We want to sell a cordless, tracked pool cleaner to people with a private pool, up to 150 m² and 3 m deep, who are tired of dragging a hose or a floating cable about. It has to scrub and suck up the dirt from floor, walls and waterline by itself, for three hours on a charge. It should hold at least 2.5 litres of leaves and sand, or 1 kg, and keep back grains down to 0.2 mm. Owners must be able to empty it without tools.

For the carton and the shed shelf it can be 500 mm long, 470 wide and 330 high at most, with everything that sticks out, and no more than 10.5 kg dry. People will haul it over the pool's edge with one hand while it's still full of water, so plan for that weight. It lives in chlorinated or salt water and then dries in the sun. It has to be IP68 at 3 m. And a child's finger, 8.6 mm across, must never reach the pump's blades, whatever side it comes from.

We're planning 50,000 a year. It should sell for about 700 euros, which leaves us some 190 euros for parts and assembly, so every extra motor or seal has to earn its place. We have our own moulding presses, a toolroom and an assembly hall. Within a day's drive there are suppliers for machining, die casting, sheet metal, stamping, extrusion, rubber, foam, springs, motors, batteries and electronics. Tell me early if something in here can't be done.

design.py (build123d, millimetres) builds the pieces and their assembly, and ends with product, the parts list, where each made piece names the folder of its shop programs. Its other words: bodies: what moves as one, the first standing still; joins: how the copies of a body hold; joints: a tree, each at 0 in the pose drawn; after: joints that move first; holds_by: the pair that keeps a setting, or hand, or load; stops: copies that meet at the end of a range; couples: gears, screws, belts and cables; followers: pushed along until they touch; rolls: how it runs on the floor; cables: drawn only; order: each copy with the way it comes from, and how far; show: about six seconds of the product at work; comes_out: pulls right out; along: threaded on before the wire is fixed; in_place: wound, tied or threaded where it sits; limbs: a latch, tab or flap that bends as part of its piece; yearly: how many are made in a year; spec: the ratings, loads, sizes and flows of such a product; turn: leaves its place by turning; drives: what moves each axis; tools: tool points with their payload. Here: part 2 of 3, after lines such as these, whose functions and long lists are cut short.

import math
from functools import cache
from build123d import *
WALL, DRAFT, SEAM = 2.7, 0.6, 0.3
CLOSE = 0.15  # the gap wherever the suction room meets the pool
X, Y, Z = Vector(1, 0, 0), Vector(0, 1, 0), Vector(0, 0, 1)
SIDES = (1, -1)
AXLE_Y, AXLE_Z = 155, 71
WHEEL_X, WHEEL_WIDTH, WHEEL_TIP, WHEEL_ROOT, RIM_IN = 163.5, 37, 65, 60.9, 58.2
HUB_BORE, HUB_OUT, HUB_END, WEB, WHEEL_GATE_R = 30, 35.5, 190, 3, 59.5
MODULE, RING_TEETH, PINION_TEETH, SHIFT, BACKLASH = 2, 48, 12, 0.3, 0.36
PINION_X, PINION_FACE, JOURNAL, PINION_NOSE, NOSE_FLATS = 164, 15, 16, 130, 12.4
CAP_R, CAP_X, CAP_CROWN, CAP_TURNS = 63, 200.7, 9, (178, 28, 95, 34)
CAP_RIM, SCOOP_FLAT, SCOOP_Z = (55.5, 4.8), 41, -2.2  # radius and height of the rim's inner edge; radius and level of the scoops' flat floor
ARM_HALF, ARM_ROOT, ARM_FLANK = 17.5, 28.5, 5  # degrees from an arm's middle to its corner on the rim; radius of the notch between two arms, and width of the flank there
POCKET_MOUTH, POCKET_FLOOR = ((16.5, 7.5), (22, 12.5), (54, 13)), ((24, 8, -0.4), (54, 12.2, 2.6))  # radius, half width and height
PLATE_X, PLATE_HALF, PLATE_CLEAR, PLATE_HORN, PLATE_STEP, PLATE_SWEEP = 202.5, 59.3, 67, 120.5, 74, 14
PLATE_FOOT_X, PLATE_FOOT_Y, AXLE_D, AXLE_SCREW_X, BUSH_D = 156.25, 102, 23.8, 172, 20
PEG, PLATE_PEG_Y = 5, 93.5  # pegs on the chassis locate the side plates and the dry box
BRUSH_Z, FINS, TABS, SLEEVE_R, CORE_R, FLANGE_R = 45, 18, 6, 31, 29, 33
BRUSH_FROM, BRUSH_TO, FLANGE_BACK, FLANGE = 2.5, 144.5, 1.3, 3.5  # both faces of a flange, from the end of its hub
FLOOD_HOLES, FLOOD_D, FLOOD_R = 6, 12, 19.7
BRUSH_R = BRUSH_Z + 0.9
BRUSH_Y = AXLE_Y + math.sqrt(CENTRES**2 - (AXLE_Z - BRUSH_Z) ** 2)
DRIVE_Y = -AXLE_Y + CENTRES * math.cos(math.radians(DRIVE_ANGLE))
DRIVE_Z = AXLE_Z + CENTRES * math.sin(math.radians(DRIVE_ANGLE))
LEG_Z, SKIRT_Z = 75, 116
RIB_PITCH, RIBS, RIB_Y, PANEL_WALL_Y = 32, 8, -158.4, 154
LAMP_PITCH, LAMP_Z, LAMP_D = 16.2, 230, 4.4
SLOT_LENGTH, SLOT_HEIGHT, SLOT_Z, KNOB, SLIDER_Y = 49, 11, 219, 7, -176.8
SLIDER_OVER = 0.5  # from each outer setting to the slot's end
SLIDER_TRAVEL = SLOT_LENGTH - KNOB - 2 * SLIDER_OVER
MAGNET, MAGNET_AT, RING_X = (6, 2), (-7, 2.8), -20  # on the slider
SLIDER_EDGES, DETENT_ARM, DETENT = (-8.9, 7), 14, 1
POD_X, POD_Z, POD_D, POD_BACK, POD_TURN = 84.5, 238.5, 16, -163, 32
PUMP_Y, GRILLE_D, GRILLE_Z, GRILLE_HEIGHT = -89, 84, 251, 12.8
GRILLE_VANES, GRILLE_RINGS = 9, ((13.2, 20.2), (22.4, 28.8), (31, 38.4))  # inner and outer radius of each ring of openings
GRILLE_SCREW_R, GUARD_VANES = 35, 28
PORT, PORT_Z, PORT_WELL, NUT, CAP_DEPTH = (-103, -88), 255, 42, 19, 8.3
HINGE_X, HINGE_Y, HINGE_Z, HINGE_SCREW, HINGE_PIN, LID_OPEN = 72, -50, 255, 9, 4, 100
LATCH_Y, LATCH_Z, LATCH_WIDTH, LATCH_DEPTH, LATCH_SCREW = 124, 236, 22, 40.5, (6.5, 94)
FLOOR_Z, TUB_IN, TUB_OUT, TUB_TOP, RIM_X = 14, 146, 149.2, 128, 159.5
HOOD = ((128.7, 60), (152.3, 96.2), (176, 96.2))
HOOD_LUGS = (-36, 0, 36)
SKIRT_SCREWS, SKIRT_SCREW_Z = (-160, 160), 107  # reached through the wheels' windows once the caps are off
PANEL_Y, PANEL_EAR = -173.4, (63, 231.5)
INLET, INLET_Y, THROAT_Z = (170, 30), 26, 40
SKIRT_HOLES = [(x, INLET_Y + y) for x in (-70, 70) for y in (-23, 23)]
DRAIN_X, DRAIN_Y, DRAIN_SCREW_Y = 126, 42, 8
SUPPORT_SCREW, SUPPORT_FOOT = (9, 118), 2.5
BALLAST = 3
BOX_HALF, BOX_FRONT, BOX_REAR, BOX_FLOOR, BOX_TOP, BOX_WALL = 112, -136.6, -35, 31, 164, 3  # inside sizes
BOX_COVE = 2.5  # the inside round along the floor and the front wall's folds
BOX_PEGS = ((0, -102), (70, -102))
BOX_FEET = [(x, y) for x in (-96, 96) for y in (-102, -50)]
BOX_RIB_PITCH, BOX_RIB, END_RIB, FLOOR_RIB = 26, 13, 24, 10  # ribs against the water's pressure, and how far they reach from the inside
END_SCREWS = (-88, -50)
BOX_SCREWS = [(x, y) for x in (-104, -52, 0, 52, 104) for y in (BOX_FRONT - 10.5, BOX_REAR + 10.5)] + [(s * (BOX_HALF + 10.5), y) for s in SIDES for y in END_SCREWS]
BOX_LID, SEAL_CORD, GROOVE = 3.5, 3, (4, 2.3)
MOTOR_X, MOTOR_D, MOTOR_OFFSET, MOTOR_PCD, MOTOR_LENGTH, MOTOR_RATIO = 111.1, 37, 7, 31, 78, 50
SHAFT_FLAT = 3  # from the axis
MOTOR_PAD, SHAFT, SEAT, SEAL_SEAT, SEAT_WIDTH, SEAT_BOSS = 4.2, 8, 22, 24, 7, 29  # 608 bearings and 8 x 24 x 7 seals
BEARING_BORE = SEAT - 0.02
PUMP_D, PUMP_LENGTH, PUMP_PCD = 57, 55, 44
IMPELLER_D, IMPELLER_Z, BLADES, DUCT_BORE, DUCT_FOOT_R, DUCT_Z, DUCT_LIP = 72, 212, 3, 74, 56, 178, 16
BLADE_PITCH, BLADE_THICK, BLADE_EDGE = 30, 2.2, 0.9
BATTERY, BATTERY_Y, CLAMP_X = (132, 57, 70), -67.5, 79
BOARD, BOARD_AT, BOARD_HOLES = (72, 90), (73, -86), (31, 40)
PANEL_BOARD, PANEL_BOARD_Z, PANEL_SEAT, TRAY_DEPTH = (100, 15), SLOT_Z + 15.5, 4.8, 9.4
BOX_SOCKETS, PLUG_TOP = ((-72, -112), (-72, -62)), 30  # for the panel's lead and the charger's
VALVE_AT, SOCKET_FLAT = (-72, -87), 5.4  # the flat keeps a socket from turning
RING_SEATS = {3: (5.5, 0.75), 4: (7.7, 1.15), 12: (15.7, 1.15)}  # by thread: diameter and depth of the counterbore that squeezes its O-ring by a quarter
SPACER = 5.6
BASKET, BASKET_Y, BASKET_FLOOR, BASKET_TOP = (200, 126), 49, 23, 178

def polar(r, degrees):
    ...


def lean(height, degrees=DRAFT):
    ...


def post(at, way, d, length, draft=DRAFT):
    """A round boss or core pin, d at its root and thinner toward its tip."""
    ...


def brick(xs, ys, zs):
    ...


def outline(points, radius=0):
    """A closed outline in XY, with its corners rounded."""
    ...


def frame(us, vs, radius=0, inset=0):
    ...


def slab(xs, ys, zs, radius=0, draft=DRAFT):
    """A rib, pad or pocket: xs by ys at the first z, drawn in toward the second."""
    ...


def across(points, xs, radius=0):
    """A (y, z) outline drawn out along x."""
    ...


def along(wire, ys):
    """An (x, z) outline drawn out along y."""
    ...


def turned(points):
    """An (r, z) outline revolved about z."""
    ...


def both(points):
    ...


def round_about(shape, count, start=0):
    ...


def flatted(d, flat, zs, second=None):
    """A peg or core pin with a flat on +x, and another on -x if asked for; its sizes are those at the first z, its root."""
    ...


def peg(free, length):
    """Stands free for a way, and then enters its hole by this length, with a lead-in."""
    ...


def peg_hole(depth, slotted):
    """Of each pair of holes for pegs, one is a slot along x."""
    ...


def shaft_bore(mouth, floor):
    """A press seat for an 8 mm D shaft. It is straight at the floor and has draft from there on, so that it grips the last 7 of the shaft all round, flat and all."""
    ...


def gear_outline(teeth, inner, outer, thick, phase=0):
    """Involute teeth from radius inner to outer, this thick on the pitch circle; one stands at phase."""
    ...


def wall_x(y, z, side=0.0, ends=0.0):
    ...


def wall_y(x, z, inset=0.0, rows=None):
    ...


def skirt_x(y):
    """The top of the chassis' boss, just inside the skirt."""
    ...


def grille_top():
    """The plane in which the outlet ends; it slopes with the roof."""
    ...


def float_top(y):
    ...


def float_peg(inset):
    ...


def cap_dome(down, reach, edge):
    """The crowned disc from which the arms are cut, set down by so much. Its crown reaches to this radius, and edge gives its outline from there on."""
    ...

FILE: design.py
def cap_pockets(grow, down):
    """A square ramp sunk into each arm, the first toward +x."""
    ring = lambda points: Wire.make_polygon([(x, s * (y + grow), z - down) for s in SIDES for x, y, z in points[::s]])
    (foot, foot_half, low), (end, end_half, high) = POCKET_FLOOR
    floor = [(x, y, low + (high - low) * (x - foot) / (end - foot)) for x, y in ((foot - grow, foot_half - 0.6), (foot + 1 - grow / 2, foot_half), (end - 0.6 + grow, end_half))]
    mouth = [(x + grow * way, y, CAP_CROWN + 0.4 - 0.1 * (x - POCKET_MOUTH[0][0])) for (x, y), way in zip(POCKET_MOUTH, (-1, -0.5, 1))]
    return round_about(Solid.make_loft([ring(floor), ring(mouth), ring([(x, y, 14) for x, y, _ in mouth])], True), 3)


def cap_scoops(grow, down):
    """A lens between each two arms: a flat floor that curves up to the rim, and ends at their flanks."""
    edge, floor = CAP_RIM[0] + grow, SCOOP_Z - down
    bowl = Edge.make_three_point_arc((SCOOP_FLAT + grow / 4, 0, floor), ((SCOOP_FLAT + edge) / 2 + 1, 0, floor + 2.6), (edge + 0.4, 0, CAP_RIM[1] + 0.4 - down))
    corners = [bowl @ 1, (edge + 0.6, 0, 14), (0, 0, 14), (0, 0, floor), bowl @ 0]
    bowl = Solid.revolve(Face(Wire([bowl, *(Edge.make_line(p, q) for p, q in zip(corners, corners[1:]))])), 360, Axis.Z)
    root, way = Vector(ARM_ROOT, 0), (Vector(polar(CAP_RIM[0], 60 - ARM_HALF)) - Vector(ARM_ROOT, 0)) * 1.5
    chevron = lambda shift, z: Pos(root.X + shift - grow, 0, z - down) * outline([(0, 0), (way.X, -way.Y), (60, -way.Y), (60, way.Y), (way.X, way.Y)], 2 + grow)
    flanks = Solid.make_loft([chevron(1.05 * ARM_FLANK, SCOOP_Z - 0.5), chevron(-0.4 * ARM_FLANK, CAP_CROWN + 3)], True)
    return round_about(bowl & flanks, 3, 60)


def make_wheel_cap():
    """Three broad arms run into its rim, which covers the wheel's teeth and is the track's outer flange."""
    skirt = RIM_IN - 0.75
    with BuildPart() as cap:
        # the skirt snaps behind the bead in the wheel's rim
        add(cap_dome(0, CAP_RIM[0] + 1.5, [(CAP_R, 0), (skirt, 0), (skirt, -3.55), (RIM_IN - 0.12, -3.6), (RIM_IN - 0.2, -5), (RIM_IN - 1.1, -8)]))
        add(cap_pockets(0, 0) + cap_scoops(0, 0), mode=Mode.SUBTRACT)
        add(cap_dome(2.3, CAP_RIM[0] - 3.5, [(RIM_IN - 2.8, -0.8), (RIM_IN - 2.5, -9)]) - cap_scoops(1.2, 2.3) - cap_pockets(1.2, 2.3), mode=Mode.SUBTRACT)
    return cap.part


def plate_outline(clear, inset, sweep=0):
    """The side plate between two wheels, as an outline in XY; sweep flattens the arcs of its ends. Its horns end blunt."""
    with BuildSketch() as plan:
        Rectangle(2 * (PLATE_HORN - inset), 2 * (PLATE_HALF - inset))
        with Locations((AXLE_Y + sweep, 0), (-AXLE_Y - sweep, 0)):
            Circle(clear + sweep + inset, mode=Mode.SUBTRACT)
    return plan.face().outer_wire()


def make_side_plate():
    """z = 0 is its flat border; the raised field is crowned."""
    deep, foot, face = RIM_X + 0.5 - PLATE_X, PLATE_FOOT_X - PLATE_X, -2.5
    tub = lambda clear, rows, sweep=0: Solid.make_loft([Pos(0, 0, z) * plate_outline(clear, t, sweep) for z, t in rows], True)

    def field(inset):
        with BuildSketch(Plane.YZ) as crown:
            with Locations((0, 5 - inset - 900)):
                Circle(900)
        return tub(PLATE_STEP, ((-inset - 0.5, 0.4 + inset), (6 - inset, 3.5 + inset)), PLATE_SWEEP) & extrude(crown.sketch, AXLE_Y, both=True, mode=Mode.PRIVATE)

    with BuildPart() as plate:
        add(tub(PLATE_CLEAR, ((foot, -lean(foot)), (0, 0))))
        # its walls reach in to the chassis, and its two feet lie behind the wheels
        add([brick((-AXLE_Y, AXLE_Y), (s * 9, s * 70), (foot - 1, deep)) for s in SIDES], mode=Mode.SUBTRACT)
        add([field(0), *(slab((s * (AXLE_Y - PLATE_CLEAR - 1.7), s * (PLATE_FOOT_Y + 7)), (-8, 8), (foot, foot + 2.5), 2, 1) for s in SIDES)])
        add([tub(PLATE_CLEAR, ((foot - 1, 2.3 - lean(foot)), (face, 2.3))), field(2.5)], mode=Mode.SUBTRACT)
        add([post((s * PLATE_FOOT_Y, 0, foot - 1), Z, 4, 5, 0) for s in SIDES], mode=Mode.SUBTRACT)
        add([Pos(s * PLATE_PEG_Y, 0, foot) * peg_hole(2.5, s < 0) for s in SIDES], mode=Mode.SUBTRACT)
    return plate.part


def make_brush_skin():
    length = BRUSH_TO - BRUSH_FROM - 2 * FLANGE
    with BuildPart() as brush:
        with BuildSketch():
            Circle(SLEEVE_R)
            with PolarLocations(0, FINS):
                Polygon((SLEEVE_R - 1, -0.75), (BRUSH_R, -0.45), (BRUSH_R, 0.45), (SLEEVE_R - 1, 0.75), align=None)
            Circle(CORE_R - 0.7, mode=Mode.SUBTRACT)
        extrude(amount=length / 2, both=True)
        add(round_about(brick((CORE_R - 3, CORE_R), (-1.4, 1.4), (8 - length / 2, length / 2 - 8)), 3, 90))  # keys
        for k in range(1, TABS):
            z = length * (k / TABS - 0.5)
            add(turned([(SLEEVE_R + 2, z - 0.45), (BRUSH_R + 1, z - 0.7), (BRUSH_R + 1, z + 0.7), (SLEEVE_R + 2, z + 0.45)]), mode=Mode.SUBTRACT)
    return brush.part


def make_brush_core():
    """Two of these, mouth to mouth, carry one skin. z = 0 is the end of the hub."""
    length = (BRUSH_TO - BRUSH_FROM) / 2
    socket, mouth = BRUSH_TO - PINION_NOSE, journal(BRUSH_TO) + 0.2
    with BuildPart() as core:
        with BuildSketch(Plane.XY.offset(FLANGE_BACK)):
            Circle(FLANGE_R)
        extrude(amount=FLANGE - FLANGE_BACK)
        add(post((0, 0, FLANGE), Z, 2 * CORE_R, length - FLANGE, 0.55))
        add(post((0, 0, FLANGE + 0.3), Z, 2 * CORE_R - 6.2, length, -0.55), mode=Mode.SUBTRACT)
        # the roller floods and drains at both ends, through holes that reach the wall of its bore
        with BuildSketch():
            with PolarLocations(FLOOD_R, FLOOD_HOLES):
                Circle(FLOOD_D / 2)
        extrude(amount=FLANGE + 1, mode=Mode.SUBTRACT)
        # the hub stands out of the flange, and takes the pinion's nose or the support's stub
        add([post((0, 0, 0), Z, JOURNAL + 5, socket + 2.2), post((0, 0, socket), Z, 8.6, 16)])
        add([post((0, 0, 0), Z, mouth, 7), flatted(mouth - 2 * lean(7), NOSE_FLATS / 2 + 0.1, (7, socket), NOSE_FLATS / 2 + 0.1)], mode=Mode.SUBTRACT)
        add(post((0, 0, socket + 16), -Z, 3.45, 17), mode=Mode.SUBTRACT)
        add(round_about(slab((CORE_R - 6, CORE_R + 2), (-2.2, 2.2), (length + 1, FLANGE + 7)), 3, 90), mode=Mode.SUBTRACT)
    return core.part


def journal(x):
    """The pinion's journal tapers with the draft, and so does all that it runs in."""
    return JOURNAL - 2 * lean(PINION_X - x)


def make_pinion():
    """One pinion serves the motors and the brushes. It is pressed 14 deep onto a motor's D shaft and screwed against its end, or drives a brush by the flats of its nose."""
    nose, seat = PINION_NOSE - PINION_X, TUB_IN + 1.2 - PINION_X
    pitch, thick = MODULE * PINION_TEETH / 2, math.pi * MODULE / 2 + 2 * SHIFT * MODULE * math.tan(math.radians(20)) - BACKLASH / 2
    with BuildPart() as pinion:
        add(Solid.make_loft([Pos(0, 0, z) * gear_outline(PINION_TEETH, pitch - 1.9 - e, pitch + 2.6 - e, thick - 2 * e) for z, e in ((0, 0), (PINION_FACE, 0.14))], True))
        add([post((0, 0, 0), -Z, 19, PINION_X - RIM_X - 2.8, 0), post((0, 0, 0), -Z, JOURNAL, -nose - 7.7), flatted(journal(PINION_NOSE + 7.7), NOSE_FLATS / 2, (nose + 7.7, nose), NOSE_FLATS / 2)])
        add([post((0, 0, PINION_FACE), -Z, 15, PINION_FACE - 2.5), post((0, 0, 3), -Z, 10.4, 3 - seat), post((0, 0, seat), -Z, 4.5, 4, 0)], mode=Mode.SUBTRACT)
        add(shaft_bore(nose, seat - WALL), mode=Mode.SUBTRACT)
    return pinion.part


def make_pinion_bush():
    """z = 0 is the underside of its flange; a key keeps it from turning, and its end takes the brush's side thrust."""
    length = RIM_X - BRUSH_TO - 0.3
    bore, out = lambda z: journal(RIM_X + z) / 2 + 0.14, lambda z: BUSH_D / 2 + 0.04 - lean(z)
    with BuildPart() as bush:
        with BuildSketch(Plane.XZ):
            Polygon((bore(-length), -length), (out(length) - 0.4, -length), (out(length - 1), 1 - length), (out(0), 0), (12.5, 0), (12.5, 2.5), (bore(2) + 0.5, 2.5), (bore(2), 2), align=None)
        revolve(axis=Axis.Z)
        add(slab((-1.1, 1.1), (BUSH_D / 2 - 1, BUSH_D / 2 + 1), (0, -7)))
    return bush.part


def make_axle_bushing():
    """The wheel runs on it; two lugs key it to the chassis. It tapers with the draft. z = 0 lies on the shoulder."""
    length = HUB_END + 0.3 - RIM_X
    bore, out = lambda z: AXLE_D / 2 + 0.12 - lean(z), lambda z: HUB_BORE / 2 - 0.14 - lean(z)
    with BuildPart() as bushing:
        with BuildSketch(Plane.XZ):
            Polygon((bore(0) + 0.6, 0), (19, 0), (19, 2.3), (out(2.3), 2.3), (out(length - 0.8), length - 0.8), (out(length) - 0.6, length), (bore(length), length), (bore(0.8), 0.8), align=None)
        revolve(axis=Axis.Z)
        add(round_about(slab((bore(length) - 1.3, bore(0) + 1), (-1.9, 1.9), (length, length - 10)), 2))
    return bushing.part


def make_axle_disc():
    """Keeps the wheel on; z = 0 lies on the axle's screw boss."""
    top = HUB_END + 0.3 - AXLE_SCREW_X
    with BuildPart() as disc:
        with BuildSketch(Plane.XZ):
            Polygon((2.3, 0), (7.2, 0), (7.5, top), (19, top), (18.9, top + 2.5), (5.2, top + 2.5), (4.9, 2.5), (2.3, 2.5), align=None)
        revolve(axis=Axis.Z)
        add(round_about(slab((6.5, 10.3), (-1.8, 1.8), (top, top - 8)), 2))
    return disc.part


def support_holes():
    return [post((x, BRUSH_Y - SUPPORT_SCREW[1], FLOOR_Z - BRUSH_Z + 1), -Z, 4, 60, 0) for x, _ in both([SUPPORT_SCREW])]


def make_brush_support():
    """Stands between the brush halves, with its origin on their axis; its foot lies under the chassis, and its back bears on the hood against a knock from below."""
    half, floor, wall = BRUSH_FROM - 0.7, FLOOR_Z - BRUSH_Z, BRUSH_Y - HOOD[0][0]
    with BuildPart() as support:
        with BuildSketch(Plane.YZ):
            Circle(FLANGE_R - 5)
            Polygon((10, 18), (8, -24), (wall - 9, floor - SUPPORT_FOOT), (wall + 0.5, floor - SUPPORT_FOOT), (wall + 0.5, floor), (wall + 0.1, 6), align=None)
        extrude(amount=half, both=True)
        # stubs for the cores, and the foot
        add([post((s * half, 0, 0), X * s, d, length) for s in SIDES for d, length in ((journal(BRUSH_TO) - 0.06, 7), (JOURNAL + 4, 0.4))])
        add(Solid.make_loft([Plane.YZ.offset(x) * frame((wall - 4, BRUSH_Y - SUPPORT_SCREW[1] + 8), (floor - SUPPORT_FOOT, floor), 0, lean(abs(x) - half)) for x in (-14, -half, half, 14)], True))
        add([post((s * 10, 0, 0), X * -s, JOURNAL - 5, 8.7) for s in SIDES] + support_holes(), mode=Mode.SUBTRACT)
    return support.part


# ---------------------------------------------------------------- Chassis
def leg_outline(inset, top):
    """The lower side of the chassis in (y, z): a floor between two noses that follow the wheels."""
    r, low = 63.2 - inset, FLOOR_Z + inset
    nose = lambda s: Edge.make_three_point_arc(*((s * (AXLE_Y + math.sqrt(r * r - (z - AXLE_Z) ** 2)), z) for z in (low, 40, LEG_Z - inset)))
    front, rear = nose(-1), nose(1)
    corners = [front @ 1, *((-y, z) for y, z in top), *top[::-1], rear @ 1]
    return Wire([front, *(Edge.make_line(p, q) for p, q in zip(corners, corners[1:])), rear, Edge.make_line(rear @ 0, front @ 0)])


def between_sides(rise, gap=0):
    """The room between the side walls, which widens from the hoods upward (rise 1) or downward (-1)."""
    half = lambda z: TUB_IN - gap + rise * (z - HOOD[-1][1]) * math.tan(math.radians(0.55))
    return along(outline([(half(0), 0), (half(150), 150), (-half(150), 150), (-half(0), 0)]), (-250, 250))


def hood_line(out):
    """The hood over a brush in (y, z), from the floor to its lip; out = WALL gives its upper side."""
    (y0, z0), (y1, z1), (y2, _) = HOOD
    return [(y0 - out - 0.5, FLOOR_Z + out), (y0 - out, z0 + 0.3 * out), (y1 - 0.54 * out, z1 + out), (y2, z1 + out)]


def side_holes(side):
    """The seats of the pinions' bushes, each with a keyway."""
    places = [(DRIVE_Y, DRIVE_Z), (-BRUSH_Y, BRUSH_Z), (BRUSH_Y, BRUSH_Z)]
    bore = post((0, 0, 20), -Z, BUSH_D + 2 * lean(20), 36) + slab((-1.25, 1.25), (0, BUSH_D / 2 + 1.2), (1, -7.5))
    return [Plane(origin=(side * RIM_X, y, z), x_dir=Y * side, z_dir=X * side) * bore for y, z in places]


def floor_screws():
    return both([(SUPPORT_SCREW[0], s * SUPPORT_SCREW[1]) for s in SIDES]) + SKIRT_HOLES + both([(DRAIN_X + d, DRAIN_SCREW_Y) for d in (-7, 7)])


def make_chassis():
    """A tub with a hood over each brush."""
    lip, deck = HOOD[-1], FLOOR_Z + WALL
    with BuildPart() as chassis:
        add(Solid.extrude(Face(Plane.YZ.offset(-TUB_OUT) * leg_outline(0, [(208, LEG_Z), (195, 104), (162, TUB_TOP)])), X * 2 * TUB_OUT))
        upper = hood_line(WALL) + [(lip[0], lip[1] + 1), (240, lip[1] + 1), (240, 145)]
        lower = [(HOOD[0][0] - 0.6, 5), *hood_line(0)[1:], (lip[0], lip[1] + 1), (240, lip[1] + 1), (240, 5)]
        add(across(upper + [(-y, z) for y, z in upper[::-1]], (-160, 160)) & between_sides(1), mode=Mode.SUBTRACT)
        add([across([(s * y, z) for y, z in lower], (-160, 160)) & between_sides(-1) for s in SIDES], mode=Mode.SUBTRACT)
        # rims, axles and bosses on the outside of each side wall
        ring = lambda a, b: Solid.make_loft([Plane.YZ.offset(x) * leg_outline(t, []) for x, t in ((TUB_OUT, a), (RIM_X, b))], True)
        out = lambda y, z, d, x, draft=DRAFT: post((TUB_OUT, y, z), X, d, x - TUB_OUT, draft)
        side = [ring(0.01, 0.12) - ring(WALL, WALL - 0.1) - brick((0, 170), (-198, 198), (62, 90))]
        # a ledge follows the shell from one inner wall to the other, so that the pump draws through the inlet and not past the skirt
        edge = Edge.make_spline([(wall_x(y, TUB_TOP, WALL, WALL) - CLOSE, y) for y in (-160, -140, -100, -40, 30, 85, 120, 142, 160)])
        corners = [edge @ 1, (TUB_IN, 160, 0), (TUB_IN, -160, 0), edge @ 0]
        plan = Solid.extrude(Face(Wire([edge, *(Edge.make_line(p, q) for p, q in zip(corners, corners[1:]))])), Z * 150)
        side.append(Solid.make_loft([Plane.YZ.offset(x) * frame((-PANEL_WALL_Y - 1, PANEL_WALL_Y + 1), (TUB_TOP - WALL, TUB_TOP), 0, t) for x, t in ((TUB_OUT, 0.01), (RIM_X, 0.12))], True) & plan)
        for y in (-AXLE_Y, AXLE_Y):
            side.append(out(y, AXLE_Z, 35, RIM_X) - out(y, AXLE_Z, 30.4, RIM_X, -DRAFT))
            side.append(out(y, AXLE_Z, AXLE_D + 2 * lean(RIM_X - TUB_OUT), HUB_END + 0.3) - out(y, AXLE_Z, 17.6, HUB_END + 1, -DRAFT) - along(outline([(HUB_END - 12, AXLE_Z - 1.9), (200, AXLE_Z - 2.13), (200, AXLE_Z + 2.13), (HUB_END - 12, AXLE_Z + 1.9)]), (y - 15, y + 15)))
            side += [Plane(origin=(TUB_OUT, y, AXLE_Z), z_dir=X) * web for web in round_about(slab((11, 16), (-1, 1), (0, RIM_X - TUB_OUT - 0.5)), 4, 45)]
            side.append(out(y, AXLE_Z, 8.4, AXLE_SCREW_X) - post((AXLE_SCREW_X, y, AXLE_Z), -X, 3.55, AXLE_SCREW_X - TUB_OUT))
        side += [out(y, z, 25.5, RIM_X) for y, z in ((DRIVE_Y, DRIVE_Z), (-BRUSH_Y, BRUSH_Z), (BRUSH_Y, BRUSH_Z))]
        side += [out(y, SKIRT_SCREW_Z, 7.4, skirt_x(y)) for y in SKIRT_SCREWS] + [out(s * PLATE_FOOT_Y, AXLE_Z, 8.4, PLATE_FOOT_X) for s in SIDES]
        side += [Plane(origin=(TUB_OUT, s * PLATE_PEG_Y, AXLE_Z), z_dir=X) * peg(PLATE_FOOT_X - TUB_OUT, 2.9) for s in SIDES]
        side += [Solid.make_loft([Plane.YZ.offset(x) * frame((y - 1, y + 1), (deck - 1, TUB_TOP - 1), 0, t) for x, t in ((TUB_OUT, 0), (154, 0.08))], True) for y in (-70, -30, 10, 50)]
        add(side + [s.mirror(Plane.YZ) for s in side])
        pilots = [(skirt_x(y), y, SKIRT_SCREW_Z) for y in SKIRT_SCREWS] + [(PLATE_FOOT_X, s * PLATE_FOOT_Y, AXLE_Z) for s in SIDES]
        add([post((s * x, y, z), X * -s, 2.9, 8.5) for s in SIDES for x, y, z in pilots] + side_holes(1) + side_holes(-1), mode=Mode.SUBTRACT)
        # lugs on the front hood back the foot of the ribbed wall
        add([slab((x - 9, x + 9), (RIB_Y - 2.5, RIB_Y - 0.5), (lip[1] + 1, lip[1] + WALL + 4), 0.8) for x in HOOD_LUGS])
        # floor: inlet throat, a rib round it on which the basket closes, stiffening ribs, screw bosses, pegs and drain slots
        xs, ys = (-INLET[0] / 2, INLET[0] / 2), (INLET_Y - INLET[1] / 2, INLET_Y + INLET[1] / 2)
        collar = lambda out, zs: slab((xs[0] - out, xs[1] + out), (ys[0] - out, ys[1] + out), zs, 5 + out)
        add([collar(7, (deck, BASKET_FLOOR)) - collar(5.2, (BASKET_FLOOR, deck)), *(Pos(x, y, deck) * peg(BALLAST, 6) for x, y in BOX_PEGS)])
        add([collar(2.5, (deck, THROAT_Z)), *(post((x, y, deck), Z, 7.4, BASKET_FLOOR - deck) for x, y in floor_screws()),
             *(slab((-TUB_IN, TUB_IN), (y - 0.9, y + 0.9), (deck, BASKET_FLOOR)) for y in (-22, 84))])
        slots = [slab((x - 9, x + 9), (y - 7, y + 7), (FLOOR_Z - 1, deck + 1), 3) for x, y in both([(DRAIN_X, DRAIN_Y + d) for d in (-18, 0, 18)])]
        add([slab(xs, ys, (FLOOR_Z - 1, THROAT_Z + 1), 5), *slots, *(post((x, y, FLOOR_Z), Z, 2.8, 7.5, 0) for x, y in floor_screws()),
             *(post((x, y, FLOOR_Z), Z, 4.6, 4, 0) for x, y in BOX_FEET)], mode=Mode.SUBTRACT)
    return chassis.part


def make_inlet_skirt():
    """Soft blades before and behind the inlet; z = 0 lies on the chassis."""
    with BuildPart() as skirt:
        with BuildSketch():
            RectangleRounded(INLET[0] + 30, 62, 1)
            RectangleRounded(*INLET, 5, mode=Mode.SUBTRACT)
            with Locations([(x, y - INLET_Y) for x, y in SKIRT_HOLES]):
                Circle(SPACER / 2, mode=Mode.SUBTRACT)
        extrude(amount=-2)
        add([slab((-INLET[0] / 2 - 13, INLET[0] / 2 + 13), (s * 28.2, s * 30.6), (-2, -depth), draft=2.5) for s, depth in ((-1, 7), (1, FLOOR_Z - 2))])
    return skirt.part


def make_drain_flap():
    """Suction holds it shut; the water's weight opens it when the cleaner is lifted out."""
    with BuildPart() as flap:
        with BuildSketch():
            with Locations((0, 29)):
                RectangleRounded(28, 72, 3)
            with GridLocations(14, 0, 2, 1):
                Circle(SPACER / 2, mode=Mode.SUBTRACT)
        extrude(amount=2)
    return flap.part


def make_ballast():
    """Trims the weight under water, where all but the dry box and the floats is flooded, to 6 N, and keeps the centre of mass 8 below that of buoyancy."""
    with BuildPart() as plate:
        with BuildSketch():
            RectangleRounded(216, 72, 6)
            with Locations([(x, y - ballast_y()) for x, y in BOX_FEET]):
                Circle(2.5, mode=Mode.SUBTRACT)
            with Locations([(x, y - ballast_y()) for x, y in BOX_PEGS]):
                Circle(PEG / 2 + 0.5, mode=Mode.SUBTRACT)
        extrude(amount=BALLAST)
    return plate.part


def ballast_y():
    return (BOX_FEET[0][1] + BOX_FEET[1][1]) / 2


def box_plan(out):
    return (-BOX_HALF - out, BOX_HALF + out), (BOX_FRONT - out, BOX_REAR + out)


def box_body(out, top=BOX_TOP):
    """The box's room, grown by out, with round edges; its lower front edge is cut back for the brush hood."""
    def plan(z):
        (_, half), ys = box_plan(out + lean(1, 0.55) * (z - BOX_TOP))
        return half, *ys

    floor, knee = BOX_FLOOR - out, 83 - 0.3 * out
    corners = [(plan(top)[1], top), (plan(knee)[1], knee), (-121.8 - out, 61.6 - 0.3 * out), (-121.4 - out, floor), (plan(floor)[2], floor), (plan(top)[2], top)]
    side = Face(Plane.YZ.offset(-130) * outline(corners))
    side = side.fillet_2d(BOX_COVE + out, [v for v in side.vertices() if v.Z < top - 1])
    body = (Solid.extrude(side, X * 260) & along(outline([(s * plan(z)[0], z) for s, z in ((1, floor - 1), (1, top + 1), (-1, top + 1), (-1, floor - 1))]), (-200, 0))).solid()
    return body.fillet(1.5 + out, [e for e in body.edges() if abs(e.center().X) > 100 and e.center().Z < top - 1])


def motor_screws():
    return [(DRIVE_Y + MOTOR_OFFSET + u, DRIVE_Z + v) for u, v in (polar(MOTOR_PCD / 2, a) for a in (-60, 0, 60))]


def ring_seat(at, way, thread):
    """A counterbore for an O-ring under a head, which itself bears on the wall."""
    d, depth = RING_SEATS[thread]
    return post(Vector(at) - way * depth, way, d, depth + 3, 0)


def shaft_port(side, stock=0):
    """Seat for bearing and seal, the motor's pilot hole and its three screw holes."""
    at = lambda x, y=DRIVE_Y, z=DRIVE_Z: (side * x, y, z)
    seat = Plane(origin=at(MOTOR_X), z_dir=X * side) * seat_cut(MOTOR_PAD, stock)
    return [seat, *(post(at(MOTOR_X, y, z), X * side, 3.3, 30, 0) + ring_seat(at(MOTOR_X + MOTOR_PAD, y, z), X * side, 3) for y, z in motor_screws())]


def seat_cut(floor, stock=0):
    """The seats of a bearing (N7) and a seal (H8). They are moulded with draft and this much stock, and then bored."""
    step, mouth, taper = floor + SEAT_WIDTH, floor + 2 * SEAT_WIDTH, lean(SEAT_WIDTH) if stock else 0
    bearing, seal = BEARING_BORE / 2 - stock, SEAL_SEAT / 2 - stock
    return turned([(0, 0), (6.95, 0), (7, floor), (bearing - taper, floor), (bearing, step - 0.4 - stock), (bearing + stock + 0.4, step), (seal - taper, step),
                   (seal, mouth - 0.6 - stock), (SEAL_SEAT / 2 + 0.6, mouth), (SEAL_SEAT / 2 + 0.6, mouth + 2), (0, mouth + 2)])


def make_box(stock=0):
    feet = FLOOR_Z + WALL + BALLAST
    with BuildPart() as box:
        add([box_body(BOX_WALL), slab(*box_plan(15), (BOX_TOP, BOX_TOP - 4.2), 14)])
        add([post((x, y, BOX_TOP - 4.2), -Z, 8, 8) for x, y in BOX_SCREWS] + [post((x, y, BOX_FLOOR - BOX_WALL), -Z, 9.4, BOX_FLOOR - BOX_WALL - feet) for x, y in (*BOX_FEET, *BOX_PEGS)])
        # ribs against the water's pressure: five run round front, floor and rear, cut back for the brush hood; those on the ends keep the motors' shafts in line
        top, under, keel, frames = BOX_TOP - 4, BOX_FLOOR - BOX_WALL, BOX_FLOOR - FLOOR_RIB, [BOX_RIB_PITCH * k for k in range(-2, 3)]
        reach = across([(-152, BOX_TOP), (-152, 104), (-122, 58), (-122, BOX_FLOOR), (-118, keel), (BOX_REAR + BOX_WALL, keel), (BOX_REAR + BOX_RIB, BOX_FLOOR), (BOX_REAR + BOX_RIB + 1, BOX_TOP)], (-BOX_HALF, BOX_HALF))
        add([slab((x - 2, x + 2), box_plan(BOX_RIB)[1], (top, feet), draft=0.52) & reach for x in frames])
        add([slab((x - 2, x + 2), (BOX_REAR - 2, BOX_REAR + BOX_RIB), (top, under), draft=0.52) for x in (-3 * BOX_RIB_PITCH, 3 * BOX_RIB_PITCH)])
        add([slab((s * (BOX_HALF - 2), s * (BOX_HALF + END_RIB)), (y - 2, y + 2), (BOX_TOP, under), draft=0.52) for s in SIDES for y in END_SCREWS])
        for s in SIDES:
            add([post((s * BOX_HALF, DRIVE_Y, DRIVE_Z), X * s, SEAT_BOSS, MOTOR_X + MOTOR_PAD + 2 * SEAT_WIDTH - BOX_HALF),
                 *(post((s * BOX_HALF, y, z), X * s, 8, MOTOR_X + MOTOR_PAD - BOX_HALF) for y, z in motor_screws())])
        # inside: three square-standing pads for each gearmotor, the battery's cradle, and bosses
        inner = [post((s * MOTOR_X, y, z), X * s, 6, 2, 0) for s in SIDES for y, z in motor_screws()]
        inner += [post((x, y, BOX_FLOOR), Z, 9.4, 4.5) for x, y in BOX_FEET] + [post((s * CLAMP_X, BATTERY_Y, BOX_FLOOR), Z, 7.4, 9) for s in SIDES]
        front = BATTERY_Y - BATTERY[1] / 2 - 0.3
        inner += [slab((frames[0] - 3, frames[-1] + 3), (front - 1.8, front), (BOX_FLOOR, BOX_FLOOR + 8))]
        inner += [slab((s * (BATTERY[0] / 2 + 0.3), s * (BATTERY[0] / 2 + 2.1)), (BATTERY_Y - 22, BATTERY_Y + 22), (BOX_FLOOR, BOX_FLOOR + 8)) for s in SIDES]
        inner += [slab((x - 1, x + 1), (BATTERY_Y + BATTERY[1] / 2 + 0.3, BOX_REAR + 1), (BOX_FLOOR, BOX_FLOOR + 20)) for x in (-40, 40)]
        # gussets under the gearmotors carry the five ribs past the hood, so that the front wall stays clear of the motors at 3 m
        gusset_top = DRIVE_Z - MOTOR_D / 2 - 1.5
        gusset = across([(BOX_FRONT, BOX_FLOOR), (BOX_FRONT, gusset_top), (front - 12, gusset_top), (front - 1, BOX_FLOOR + 7), (front - 1, BOX_FLOOR)], (-BOX_HALF, BOX_HALF))
        inner += [gusset & slab((x - 1.2, x + 1.2), (BOX_FRONT - 1, front), (BOX_FLOOR, DRIVE_Z)) for x in frames]
        add(box_body(0, BOX_TOP + 1) - inner, mode=Mode.SUBTRACT)
        with BuildSketch(Plane.XY.offset(BOX_TOP)):
            with Locations((0, (BOX_FRONT + BOX_REAR) / 2)):
                for out, mode in ((2 + GROOVE[0], Mode.ADD), (2, Mode.SUBTRACT)):
                    RectangleRounded(2 * (BOX_HALF + out), BOX_REAR - BOX_FRONT + 2 * out, 4 + out, mode=mode)
        extrude(amount=-GROOVE[1], mode=Mode.SUBTRACT)
        holes = [post((x, y, BOX_TOP), -Z, 2.9, 10.4) for x, y in BOX_SCREWS] + [post((x, y, feet), Z, 3.45, 13) for x, y in BOX_FEET]
        holes += [post((s * CLAMP_X, BATTERY_Y, BOX_FLOOR + 9), -Z, 2.8, 9, 0) for s in SIDES] + [Pos(x, y, feet) * peg_hole(7, k) for k, (x, y) in enumerate(BOX_PEGS)]
        add(holes + shaft_port(1, stock) + shaft_port(-1, stock), mode=Mode.SUBTRACT)
    return box.part


def make_box_seal():
    """A round cord that the lid squeezes by a quarter."""
    path = frame(*box_plan(2 + GROOVE[0] / 2), 6 + GROOVE[0] / 2)
    with BuildPart() as seal:
        with BuildSketch(Plane(origin=path @ 0, z_dir=path % 0)):
            Circle(SEAL_CORD / 2)
        sweep(path=path)
    return seal.part

def pump_screws():
    return [(u, PUMP_Y + v) for u, v in (polar(PUMP_PCD / 2, 90 * k) for k in range(4))]


def duct_feet():
    return [(u, PUMP_Y + v) for u, v in (polar(DUCT_FOOT_R, 45 + 90 * k) for k in range(4))]


def board_screws():
    return [(BOARD_AT[0] + u, BOARD_AT[1] + v) for u, v in both([(BOARD_HOLES[0], s * BOARD_HOLES[1]) for s in SIDES])]


def make_box_lid(stock=0):
    """z = 0 lies on the box's flange."""
    with BuildPart() as lid:
        add(slab(*box_plan(15), (0, BOX_LID), 14))
        add(slab(*box_plan(-0.3), (0, -4), 2.6) - slab(*box_plan(-2.3), (-4, 0), 1))
        add([post((0, PUMP_Y, BOX_LID), Z, SEAT_BOSS, 2 * SEAT_WIDTH), *(post((x, y, BOX_LID), Z, 7.6, DUCT_Z - BOX_TOP - BOX_LID) for x, y in duct_feet()),
             *(post((x, y, 0), -Z, 6, 8) for x, y in board_screws()), *(slab((x - 1, x + 1), (BOX_FRONT - 2, BOX_REAR + 2), (BOX_LID, BOX_LID + 7)) for x in (-96, -54, 54, 78, 102))])
        holes = [post((x, y, 0), Z, 4, 5, 0) for x, y in BOX_SCREWS] + [post((x, y, 0), Z, 4.3, 5, 0) for x, y in pump_screws()]
        holes += [Pos(x, y) * flatted(12.3, SOCKET_FLAT + 0.1, (0, 5)) for x, y in BOX_SOCKETS] + [post((*VALVE_AT, 0), Z, 12.2, 5, 0)]
        holes += [ring_seat((x, y, BOX_LID), Z, thread) for places, thread in ((pump_screws(), 4), ((*BOX_SOCKETS, VALVE_AT), 12)) for x, y in places]
        holes += [post((x, y, DUCT_Z - BOX_TOP), -Z, 2.9, 11) for x, y in duct_feet()] + [post((x, y, -8), Z, 2.3, 9, 0) for x, y in board_screws()]
        add([Pos(0, PUMP_Y) * seat_cut(BOX_LID, stock), *holes], mode=Mode.SUBTRACT)
    return lid.part


def clamp_room():
    top, half = BATTERY[2] + 2 - 9, BATTERY[0] / 2 + 1
    return along(outline([(half + 1, -1), (half + 0.2, top), (-half - 0.2, top), (-half - 1, -1)]), (-25, 25))


def clamp_taper():
    """The clamp's legs narrow upward by 3 degrees a side."""
    return slab((-100, 100), (-21, 21), (0, 70), draft=3)


def make_battery_clamp():
    """z = 0 lies on its bosses."""
    room = clamp_room().bounding_box().max
    with BuildPart() as clamp:
        add([slab((-room.X - 2.5, room.X + 2.5), (-25, 25), (0, room.Z + 2.5)) & clamp_taper(), slab((-CLAMP_X - 6, CLAMP_X + 6), (-10, 10), (0, 2.5), 4)])
        add([clamp_room(), *(post((s * CLAMP_X, 0, 0), Z, 4, 3, 0) for s in SIDES)], mode=Mode.SUBTRACT)
    return clamp.part


def make_battery_pad():
    with BuildPart() as pad:
        with BuildSketch():
            RectangleRounded(110, 34, 3)
        extrude(amount=3)
    return pad.part


def grille_screws():
    return [polar(GRILLE_SCREW_R, 42 + 120 * k) for k in range(3)]


def duct_windows():
    return round_about(across([(-26, -1), (26, -1), (25, DUCT_LIP - 0.5), (-25, DUCT_LIP - 0.5)], (-60, 60)), 4)[:2]


def make_duct():
    """A bell-mouthed cowl on four legs, with vanes round its intake that keep a child's finger out; z = 0 lies on the box lid's bosses."""
    r, top, lip = DUCT_BORE / 2, GRILLE_Z - 2 - DUCT_Z, DUCT_LIP
    with BuildPart() as duct:
        with BuildSketch(Plane.XZ):
            with BuildLine():
                inside = ThreePointArc((r + 7.6, lip), (r + 2.2, lip + 4.5), (r + 0.1, lip + 11))
                outside = ThreePointArc((r + 10, lip + 1.2), (r + 4.3, lip + 5.7), (r + 2.5, lip + 11.2))
                Polyline(inside @ 0, (r + 7.8, 0), (r + 10.2, 0), outside @ 0)
                Polyline(inside @ 1, (r - 0.4, top), (r + 2, top), outside @ 1)
            make_face()
        revolve(axis=Axis.Z)
        add(duct_windows(), mode=Mode.SUBTRACT)
        foot = BOX_TOP + BOX_LID + 1 - DUCT_Z
        vane = along(outline([(r + 3.2, foot), (r + 9.2, foot), (r + 9.5, lip + 0.6), (r + 2.8, lip + 5.3)]), (-2, 2)) & slab((r, r + 12), (-1.2, 1.2), (lip + 6, foot))
        add(round_about(vane, GUARD_VANES, 45) + [post((x, y, top), -Z, 6.4, 10) for x, y in grille_screws()])
        add([post((x, y, top), -Z, 2.3, 8.5, 0) for x, y in grille_screws()], mode=Mode.SUBTRACT)
        add(round_about(slab((r + 9, DUCT_FOOT_R + 5), (-6, 6), (0, WALL), 2), 4, 45))
        add([post((x, y - PUMP_Y, 0), Z, 4, 4, 0) for x, y in duct_feet()], mode=Mode.SUBTRACT)
    return duct.part


def helicoid(radii, low, high, span, thinner=0):
    """A strip of the impeller's left-hand screw surface; it may be thinner at both ends."""
    section = lambda t: Plane.XZ * frame(radii, (low + t * t * thinner / 2, high - t * t * thinner / 2))
    return Solid.make_loft([Rot(0, 0, t * span / 2) * Pos(0, 0, -BLADE_PITCH * t * span / 720) * section(t) for t in (-1, -0.5, 0, 0.5, 1)])


def make_impeller():
    """Pressed onto the pump's D shaft and screwed against its end. It turns anticlockwise, seen from above, and throws the water up."""
    with BuildPart() as impeller:
        add([post((0, 0, -8), Z, 15.6, 16), post((0, 0, 8), Z, 15.6 - 2 * lean(16), 5, 8), post((0, 0, -8), -Z, 15.6, 6, 2)])
        add(round_about(post((0, 0, 8), -Z, 16.2, 16) & helicoid((6, 10), -22, 0, 88), BLADES))  # under the blades the hub tapers the other way
        add(round_about(helicoid((7, IMPELLER_D / 2), -BLADE_THICK / 2, BLADE_THICK / 2, 90, BLADE_THICK - BLADE_EDGE), BLADES))
        add([shaft_bore(-14, 3), post((0, 0, 3), Z, 4.4, 4, 0), post((0, 0, 13), -Z, 9.6, 10 - WALL)], mode=Mode.SUBTRACT)
    return impeller.part


def grille_openings():
    """The three openings between two swirled vanes, each with round corners; they widen upward."""
    def plan(z, inner, outer):
        ease = lean(z, 1.3)
        t = 1.15 - ease
        low, high = (Rot(0, 0, turn) * Edge.make_three_point_arc((11.8, s * t), (25.7 - 0.3 * s, 4 + s * t), (35.9 - 0.6 * s, 16.5 + 1.5 * s * t)) for s, turn in ((1, 0), (-1, 360 / GRILLE_VANES)))
        bay = Face(Wire([low, Edge.make_three_point_arc(low @ 1, (low @ 1 + high @ 1) * 0.6, high @ 1), high, Edge.make_line(high @ 0, low @ 0)]))
        face = (bay & Rot(0, 0, 180) * Face(Wire.make_circle(outer + ease), [Wire.make_circle(inner - ease)])).faces()[0]
        return Pos(0, 0, z) * face.fillet_2d(1.1 + ease, face.vertices()).outer_wire()

    return [Solid.make_loft([plan(z, *radii) for z in (0, 18)], True) for radii in GRILLE_RINGS]


def make_grille():
    """The pump's outlet, with swirled vanes and no gap that takes a child's finger, of 8.6. It is screwed onto the duct, and comes off upward to free the impeller."""
    r, rim = GRILLE_D / 2, GRILLE_RINGS[-1][1]
    with BuildPart() as grille:
        add(turned([(r - 2.4, -4), (r, -4), (r - 0.25, 18), (0, 18), (0, 10), (10.6, 10), (10.8, 0), (rim, 0), (rim + 0.05, -2), (r - 2.45, -2)]))
        add([copy for opening in grille_openings() for copy in round_about(opening, GRILLE_VANES)], mode=Mode.SUBTRACT)
        split(bisect_by=grille_top(), keep=Keep.BOTTOM)
        # three lugs for the screws, deep between the vanes
        add([Rot(0, 0, math.degrees(math.atan2(y, x))) * slab((GRILLE_SCREW_R - 3.6, r - 3), (-3.6, 3.6), (-2, 0.5), 1.5) for x, y in grille_screws()])
        add([post((x, y, -2), Z, 3.3, 3, 0) for x, y in grille_screws()], mode=Mode.SUBTRACT)
    return grille.part


BASKET_WALL, BASKET_DRAFT, BASKET_HEIGHT, CHIMNEY, MESH, FOAM = 2, 1, BASKET_TOP - BASKET_FLOOR, 34, 0.5, 4
WINDOW_TOP, LID_TAB, LID_BARB, BARB_REACH, BOW = 141, 18, 10, 2.1, 77.5
FLAP, FLAP_SLEEVE, FLAP_FLANGE = 1.5, 1.3, 0.65  # the inlet flap's thickness, and sleeve and flange of its spacers
FLAP_SCREWS = [(x, INLET_Y - BASKET_Y - 14) for x in (-60, 0, 60)]


def basket_plan(inset):
    return (inset - BASKET[0] / 2, BASKET[0] / 2 - inset), (inset - BASKET[1] / 2, BASKET[1] / 2 - inset)


def basket_windows(turn):
    """The windows of the wall that looks toward -y once the basket is turned back so far."""
    width, depth = BASKET if turn % 180 == 0 else BASKET[::-1]
    count = round(width / 48)
    pitch = (width - 24) / count
    panes = [frame((pitch * (k - count / 2) + 2.5, pitch * (k + 1 - count / 2) - 2.5), zs, 3) for k in range(count) for zs in ((16, 76), (81, WINDOW_TOP))]
    return [Rot(0, 0, turn) * along(pane, (-depth / 2 + 6, -depth / 2 - 50)) for pane in panes]


def make_basket():
    """z = 0 is its underside. The chimney slips over the inlet's throat and carries the non-return flap."""
    y = INLET_Y - BASKET_Y
    chimney = lambda out: ((-INLET[0] / 2 - 2.9 - out, INLET[0] / 2 + 2.9 + out), (y - INLET[1] / 2 - 2.9 - out, y + INLET[1] / 2 + 2.9 + out))
    with BuildPart() as basket:
        notches = round_about(brick((BASKET[0] / 2 - 1, BASKET[0]), (-LID_TAB - 0.5, LID_TAB + 0.5), (0, 200)), 2)
        add([slab(*basket_plan(0), (BASKET_HEIGHT, 0), 8, BASKET_DRAFT), slab(*basket_plan(-3), (BASKET_HEIGHT, BASKET_HEIGHT - 2.5), 11) - notches])
        inner = [slab(*chimney(BASKET_WALL), (0, CHIMNEY), 10)]
        # ribs hold the feet of the foam panels
        u, v = (size / 2 - BASKET_WALL - lean(BASKET_HEIGHT, BASKET_DRAFT) - MESH - FOAM - 0.2 for size in BASKET)
        inner += [slab((x - 0.9, x + 0.9), ys, (0, high)) for x in (-72, -24, 24, 72) for ys, high in (((-v, chimney(0.5)[1][0]), CHIMNEY - 4), ((v - 10, v), 14))]
        inner += [slab((s * (u - 10), s * u), (29.1, 30.9), (0, 14)) for s in SIDES]
        add(slab(*basket_plan(BASKET_WALL), (BASKET_HEIGHT, BASKET_WALL), 6, BASKET_DRAFT) - inner, mode=Mode.SUBTRACT)
        add(slab(*chimney(0), (0, CHIMNEY - BASKET_WALL), 8) - [post((*at, CHIMNEY), -Z, 6, 10.2) for at in FLAP_SCREWS], mode=Mode.SUBTRACT)
        mouth = slab((-INLET[0] / 2 + 3, INLET[0] / 2 - 3), (y - 7, y + INLET[1] / 2), (CHIMNEY - 3, CHIMNEY + 1), 4, 0)
        add([mouth, *(post((*at, CHIMNEY), -Z, 2.3, 8.6, 0) for at in FLAP_SCREWS), *(w for turn in (0, 90, 180, 270) for w in basket_windows(turn))], mode=Mode.SUBTRACT)
    return basket.part


def grip_hole():
    return Solid.make_loft([Plane.XZ.offset(-y) * frame((-45.9, 45.9), (3.6, BOW - 2.2), 3.5, lean(120 - y)) for y in (120, -12)], True)


def barb_windows():
    return round_about(slab((BASKET[0] / 2 - BARB_REACH - 0.25, BASKET[0] / 2 + 0.75), (-LID_BARB - 0.3, LID_BARB + 0.3), (2.5, WINDOW_TOP - BASKET_HEIGHT - 0.3)), 2)


def make_basket_lid():
    """Carries the basket by two tabs that snap into its windows. The bow stands under the lid and keeps the basket down."""
    end, catch, rib = BASKET[0] / 2, WINDOW_TOP - BASKET_HEIGHT - 0.3, BASKET_WALL + MESH + FOAM + 0.3
    with BuildPart() as lid:
        add([slab(*basket_plan(-3), (0, 2), 11), slab(*basket_plan(BASKET_WALL + 0.2), (0, -6), 6, BASKET_DRAFT), slab((-48.5, 48.5), (-9, 9), (2, BOW), 2) - grip_hole()])
        add([slab(*basket_plan(BASKET_WALL + 2), (-6, 0), 4.2), slab((-44, 44), (-7, 7), (0, 2.8), 1)], mode=Mode.SUBTRACT)
        # ribs hold the tops of the foam panels
        add(round_about(slab((-80, 80), (BASKET[1] / 2 - rib - 1.5, BASKET[1] / 2 - rib), (0, -12)), 2) + round_about(slab((end - rib - 1.5, end - rib), (-45, 45), (0, -12)), 2))
        add(round_about(slab((end + 0.3, end + 2.8), (-LID_TAB, LID_TAB), (0, catch - 6)), 2))
        add(round_about(along(outline([(end + 1, catch), (end - BARB_REACH, catch), (end - BARB_REACH, catch - 0.8), (end + 1, catch - 5.8)]), (-LID_BARB, LID_BARB)), 2))
        # the air under the lid leaves by two holes in its crown
        add([*barb_windows(), *(post((s * 30, 0, 2), Z, 4, 3, 0) for s in SIDES)], mode=Mode.SUBTRACT)
    return lid.part


def panel(width, height, thick):
    with BuildPart() as sheet:
        with BuildSketch():
            RectangleRounded(width, height, 3)
        extrude(amount=thick)
    return sheet.part


def make_long_mesh():
    return panel(BASKET[0] - 18, 135, MESH)


def make_short_mesh():
    return panel(BASKET[1] - 18, 135, MESH)


def make_long_foam():
    """Open-cell foam lines all four walls, so that all water passes both foam and mesh."""
    return panel(BASKET[0] - 14, BASKET_HEIGHT - 8.2, FOAM)


def make_short_foam():
    return panel(BASKET[1] - 18, BASKET_HEIGHT - 8.2, FOAM)


def make_inlet_flap():
    """Of 60 Shore A silicone: the flow lifts it, and it bridges the mouth under the 200 of water that stand on it when the cleaner is lifted out."""
    with BuildPart() as flap:
        with BuildSketch():
            with Locations((0, 13.5)):
                RectangleRounded(INLET[0] + 4, 39, 5)
            with Locations([(x, 0) for x, _ in FLAP_SCREWS]):
                Circle((SPACER - 1) / 2, mode=Mode.SUBTRACT)
        extrude(amount=FLAP)
    return flap.part


def make_float():
    """Closed-cell foam, pushed onto a long peg under the roof."""
    with BuildPart() as block:
        add(slab((-10, 10), (-15, 95), (250, 165), 5, 1))
        add(across([(-20, float_top(-20)), (100, float_top(100)), (100, 260), (-20, 260)], (-12, 12)), mode=Mode.SUBTRACT)
        add(float_peg(0.4), mode=Mode.SUBTRACT)
    return block.part


# ---------------------------------------------------------------- Small fittings
def block_holes():
    return [post((0, s * HINGE_SCREW, 0), -Z, 3.3, 40, 0) for s in SIDES]


def make_hinge_block():
    """Screwed under the roof between a pair of the lid's arms, with its origin on the pin."""
    half = HINGE_SCREW + 4
    with BuildPart() as block:
        with BuildSketch(Plane.YZ):
            Polygon((-half, -6), (half, -6), (half, -2), (5, -2), (4, 1.3), (-4, 1.3), (-5, -2), (-half, -2), align=None)
            Circle(4.3)
        extrude(amount=3.5, both=True)
        add([post((-4, 0, 0), X, HINGE_PIN - 0.05, 8, 0), *block_holes()], mode=Mode.SUBTRACT)
    return block.part


def latch_holes():
    return [post((x, y - LATCH_Y, 1), -Z, 3.3, 90, 0) for x, y in both([LATCH_SCREW])]


def make_latch():
    """A U spring with a thumb tab, and a shutter under the lid's window; its barb hooks under the rear edge of the opening, at y = 0."""
    with BuildPart() as latch:
        with BuildSketch(Plane.YZ) as profile:
            Polygon((-35, 0), (-35, -2.5), (-24.7, -2.5), (-24.7, -LATCH_DEPTH), (-12.4, -LATCH_DEPTH), (-3.2, -18), (1.6, -13.2), (1.6, -12.3), (-0.6, -12.3), (-0.6, 3), (-3.5, 3),
                    (-3.5, 1), (-8.5, 2.4), (-11, 2.9), (-11, 1), (-3.5, -1.2), (-3.5, -13.4), (-14.1, 2.5 - LATCH_DEPTH), (-22.2, 2.5 - LATCH_DEPTH), (-22.2, 0), align=None)
            fillet(profile.vertices().sort_by(Axis.Y)[:2], 4)
            fillet([v for v in profile.vertices() if abs(v.Y + LATCH_DEPTH - 2.5) < 0.01], 2)
        extrude(amount=LATCH_WIDTH / 2, both=True, taper=DRAFT)
        add(latch_holes(), mode=Mode.SUBTRACT)
    return latch.part


def make_slider():
    """z = 0 is the face that runs behind the slot; the knob points along z."""
    low, back = SLIDER_EDGES[0], -2.1
    with BuildPart() as slider:
        add([slab((-SLOT_LENGTH + 3, SLOT_LENGTH - 3), SLIDER_EDGES, (back, 0), 2), slab((-KNOB / 2, KNOB / 2), (-SLOT_HEIGHT / 2 + 0.4, SLOT_HEIGHT / 2 - 0.4), (0, 6), 2.2, 2)])
        # bosses for the magnet and the friction ring, and a spring arm whose tooth clicks into each setting
        add([post((*MAGNET_AT, back), -Z, MAGNET[0] + 2.1, 1, 0), post((RING_X, 0, back), -Z, 6.1, 1, 0)])
        with BuildSketch(Plane.XY.offset(back)):
            Polygon((-DETENT - 0.4, low + 0.2), (-0.2, low - DETENT), (0.2, low - DETENT), (DETENT + 0.4, low + 0.2), align=None)
        extrude(amount=-back)
        slit = [brick((-3.2, DETENT_ARM), (low + 2, low + 3.2), (back, 0)), brick((-3.2, -2), (low - 1, low + 2.5), (back, 0))]
        add([*slit, slab((-1.7, 1.7), (-3.2, 3.2), (back, 4), 1), post((*MAGNET_AT, back - 1), Z, MAGNET[0] - 0.1, MAGNET[1], 0)], mode=Mode.SUBTRACT)
    return slider.part


def tray_plan(out):
    middle = PANEL_BOARD_Z - SLOT_Z
    return (-PANEL_BOARD[0] / 2 - out, PANEL_BOARD[0] / 2 + out), (middle - PANEL_BOARD[1] / 2 - out, middle + PANEL_BOARD[1] / 2 + out)


def tray_room():
    """The tray's inside, with a ledge for each end of the board."""
    end = PANEL_BOARD[0] / 2
    return slab(*tray_plan(0.4), (-TRAY_DEPTH, -2), 1) - [slab((s * (end - 1.2), s * (end + 2)), (0, 30), (0, -PANEL_SEAT)) for s in SIDES]


def make_panel_housing():
    """A clear tray with five light pipes, and an apron with the slider's rails; z = 0 is its front, y = 0 the slot's height."""
    (xs, ys), (low, high), pipe = tray_plan(2.4), SLIDER_EDGES, PANEL_Y - wall_y(0, LAMP_Z)
    with BuildPart() as housing:
        add([slab(xs, ys, (0, -TRAY_DEPTH), 3), slab((-48, 48), (low - 2, ys[0] + 1), (0, -2))])
        add(tray_room(), mode=Mode.SUBTRACT)
        add([slab((s * (xs[1] - 1.5), s * (PANEL_EAR[0] + 4)), (PANEL_EAR[1] - SLOT_Z - 4, PANEL_EAR[1] - SLOT_Z + 4), (-3, -5.4), 1) for s in SIDES])
        add([slab((-48, 48), rail, (0, 3.3)) for rail in ((low - 2, low - 0.2), (high + 0.2, high + 1.5))] + [post((LAMP_PITCH * k, LAMP_Z - SLOT_Z, 0), Z, LAMP_D, pipe) for k in range(-2, 3)])
        # a notch for each setting: off, floor, floor and walls; the outer two run on, so that the slot's ends stop the knob
        outer, end = SLIDER_TRAVEL / 2, SLIDER_TRAVEL / 2 + 2 * SLIDER_OVER
        with BuildSketch():
            for left, right in ((-end, -outer), (0, 0), (outer, end)):
                Polygon((left - DETENT - 0.2, low), (left - 0.1, low - DETENT - 0.1), (right + 0.1, low - DETENT - 0.1), (right + DETENT + 0.2, low), align=None)
        extrude(amount=4, mode=Mode.SUBTRACT)
        add([post((s * PANEL_EAR[0], PANEL_EAR[1] - SLOT_Z, 0), -Z, 3.3, 7, 0) for s in SIDES], mode=Mode.SUBTRACT)
    return housing.part


def make_panel_board():
    with BuildPart() as board:
        with BuildSketch():
            RectangleRounded(*PANEL_BOARD, 1)
        extrude(amount=1.6)
    return board.part


def make_main_board():
    with BuildPart() as board:
        with BuildSketch():
            RectangleRounded(*BOARD, 2)
            with GridLocations(2 * BOARD_HOLES[0], 2 * BOARD_HOLES[1], 2, 2):
                Circle(1.6, mode=Mode.SUBTRACT)
        extrude(amount=1.6)
    return board.part


def make_pod():
    """A cup of dark, infrared-clear PC for a range sensor, with its rimmed face tilted toward +y; z = 0 is its open end."""
    face = Plane.XY.offset(15).rotated((-28, 0, 0))
    with BuildPart() as pod:
        add([post((0, 0, 6), -Z, POD_D - 0.1, 6), post((0, 0, 6), Z, POD_D - 0.1, 16)])
        split(bisect_by=face, keep=Keep.BOTTOM)
        add([post((0, 0, 0), Z, 11.7, 22).split(face.offset(-2.2), Keep.BOTTOM), post((0, 0, 22), -Z, POD_D - 3, 16).split(face.offset(-0.6), Keep.TOP)], mode=Mode.SUBTRACT)
    return pod.part


# ---------------------------------------------------------------- Bought parts, to their catalogue sizes
def make_screw(d, length, head, high, point):
    with BuildPart() as screw:
        with BuildSketch(Plane.XZ):
            tip = (0.1 * d, -length) if point else (0.38 * d, -length)
            Polygon((0, -length), tip, (d / 2, -length + (0.8 if point else 0.12) * d), (d / 2, 0), (head / 2, 0), (head / 2, 0.55 * high), (0.33 * head, high), (0, high), align=None)
        revolve(axis=Axis.Z)
        add(round_about(slab((-0.26 * head, 0.26 * head), (-0.07 * head, 0.07 * head), (high, 0.45 * high), draft=3), 4)[:2], mode=Mode.SUBTRACT)
    return screw.part


def make_tapping(d, length):
    return make_screw(d, length, 1.9 * d, 0.83 * d, True)


def make_ring(bore, outside, width):
    with BuildPart() as ring:
        with BuildSketch():
            Circle(outside / 2)
            Circle(bore / 2, mode=Mode.SUBTRACT)
        extrude(amount=width)
    return ring.part


def make_o_ring(bore, cord):
    with BuildPart() as ring:
        Torus((bore + cord) / 2, cord / 2)
    return ring.part


def make_round(profile):
    with BuildPart() as part:
        with BuildSketch(Plane.XZ):
            Polygon(*profile, align=None)
        revolve(axis=Axis.Z)
    return part.part


def make_shaft_seal():
    """Its rubber case is 0.24 over the bore, as DIN 3760 has it; the open side faces the water."""
    r = SHAFT / 2
    return make_round([(r + 3.2, 0), (SEAL_SEAT / 2, 0), (SEAL_SEAT / 2 + 0.12, 1), (SEAL_SEAT / 2 + 0.12, SEAT_WIDTH), (r + 5, SEAT_WIDTH), (r + 5, 2.5), (r + 2.2, 2.5), (r + 2.2, 6), (r + 1, 6.2), (r - 0.1, 5), (r + 0.8, 3), (r - 0.1, 1.2), (r + 0.6, 0.6), (r + 3.2, 0.6)])


def make_motor(d, length, offset, screws, thread):
    """A motor's case, hanging below its face at z = 0; the shaft is on the z axis."""
    with BuildPart() as motor:
        add(Pos(offset, 0) * turned([(0, 0), (d / 2 - 1, 0), (d / 2, -1), (d / 2, -0.35 * length), (d / 2 - 0.6, -0.35 * length), (d / 2 - 0.6, 2 - length), (d / 2 - 2.5, -length), (0, -length)]))
        add(post((0, 0, 0), Z, 13.7, 3, 0))
        add([post((0, 0, 3), -Z, SHAFT + 0.06, 23, 0), *(post((x, y, 0), -Z, thread, 8, 0) for x, y in screws)], mode=Mode.SUBTRACT)
    return motor.part


def make_motor_shaft(length, flat):
    """Ground to g6: it slips through its bearing by hand."""
    r = SHAFT / 2 - 0.005
    with BuildPart() as shaft:
        add(turned([(0, -19.8), (r, -19.8), (r, length - 0.5), (r - 0.5, length), (2, length), (2, length - 10), (0, length - 10)]))
        add(brick((SHAFT_FLAT, SHAFT), (-SHAFT, SHAFT), (length - flat, length)), mode=Mode.SUBTRACT)
    return shaft.part


def make_box_socket():
    """z = 0 lies on the box's lid."""
    with BuildPart() as socket:
        add(turned([(0, -8), (6, -8), (6, 12), (4.2, 12), (4.2, 5), (0, 5)]))
        add(brick((SOCKET_FLAT, 7), (-7, 7), (-8, 0)), mode=Mode.SUBTRACT)
        with BuildSketch():
            RegularPolygon(9, 6, major_radius=False)
        extrude(amount=3.5)
    return socket.part


def make_relief_valve():
    """Water presses it shut; gas from a failing cell lifts it. z = 0 lies on the box's lid."""
    with BuildPart() as valve:
        add(turned([(4, -8), (6, -8), (6, 3.5), (8, 3.5), (8, 10), (7, 11), (0, 11), (0, 3), (4, 3)]))
        with BuildSketch():
            RegularPolygon(9, 6, major_radius=False)
            Circle(4, mode=Mode.SUBTRACT)
        extrude(amount=3.5)
    return valve.part


def make_lead_plug():
    """Moulded onto its lead, with a coupling nut; z = 0 lies on the box's lid."""
    return make_round([(6, 4.5), (7.5, 4.5), (7.5, 15), (6.3, 15.5), (6.3, 23), (4, PLUG_TOP), (0, PLUG_TOP), (0, 5.5), (4.1, 5.5), (4.1, 12), (6, 12)])


def make_spacer(bore, sleeve, flange, length, thick):
    """Its sleeve stands on the plastic, so that the flange squeezes the rubber by 15% and no more."""
    return make_round([(bore / 2, 0), (sleeve / 2, 0), (sleeve / 2, length), (flange / 2, length), (flange / 2, length + thick), (bore / 2, length + thick)])


def make_locknut():
    with BuildPart() as nut:
        with BuildSketch():
            RegularPolygon(8.5, 6, major_radius=False)
            Circle(6, mode=Mode.SUBTRACT)
        extrude(amount=4)
    return nut.part


def make_socket():
    """A two-pole IP68 charging socket, M22 x 1.5; z = 0 lies under the well's floor."""
    with BuildPart() as socket:
        add(turned([(0, -20), (6, -20), (9, -14), (9, -3), (14, -3), (14, 0), (11, 0), (11, NUT + 11.6), (7, NUT + 11.6), (7, NUT), (0, NUT)]))
        add([post((s * 3, 0, NUT), Z, 2, 8, 0) for s in SIDES])
    return socket.part


def make_socket_nut():
    with BuildPart() as nut:
        add(turned([(11, 0), (15, 0), (15, NUT - 1.5), (13.6, NUT), (11, NUT)]))
        with PolarLocations(14.8, 20):
            Cylinder(1, NUT - 1.5, align=(Align.CENTER, Align.CENTER, Align.MIN))
    return nut.part
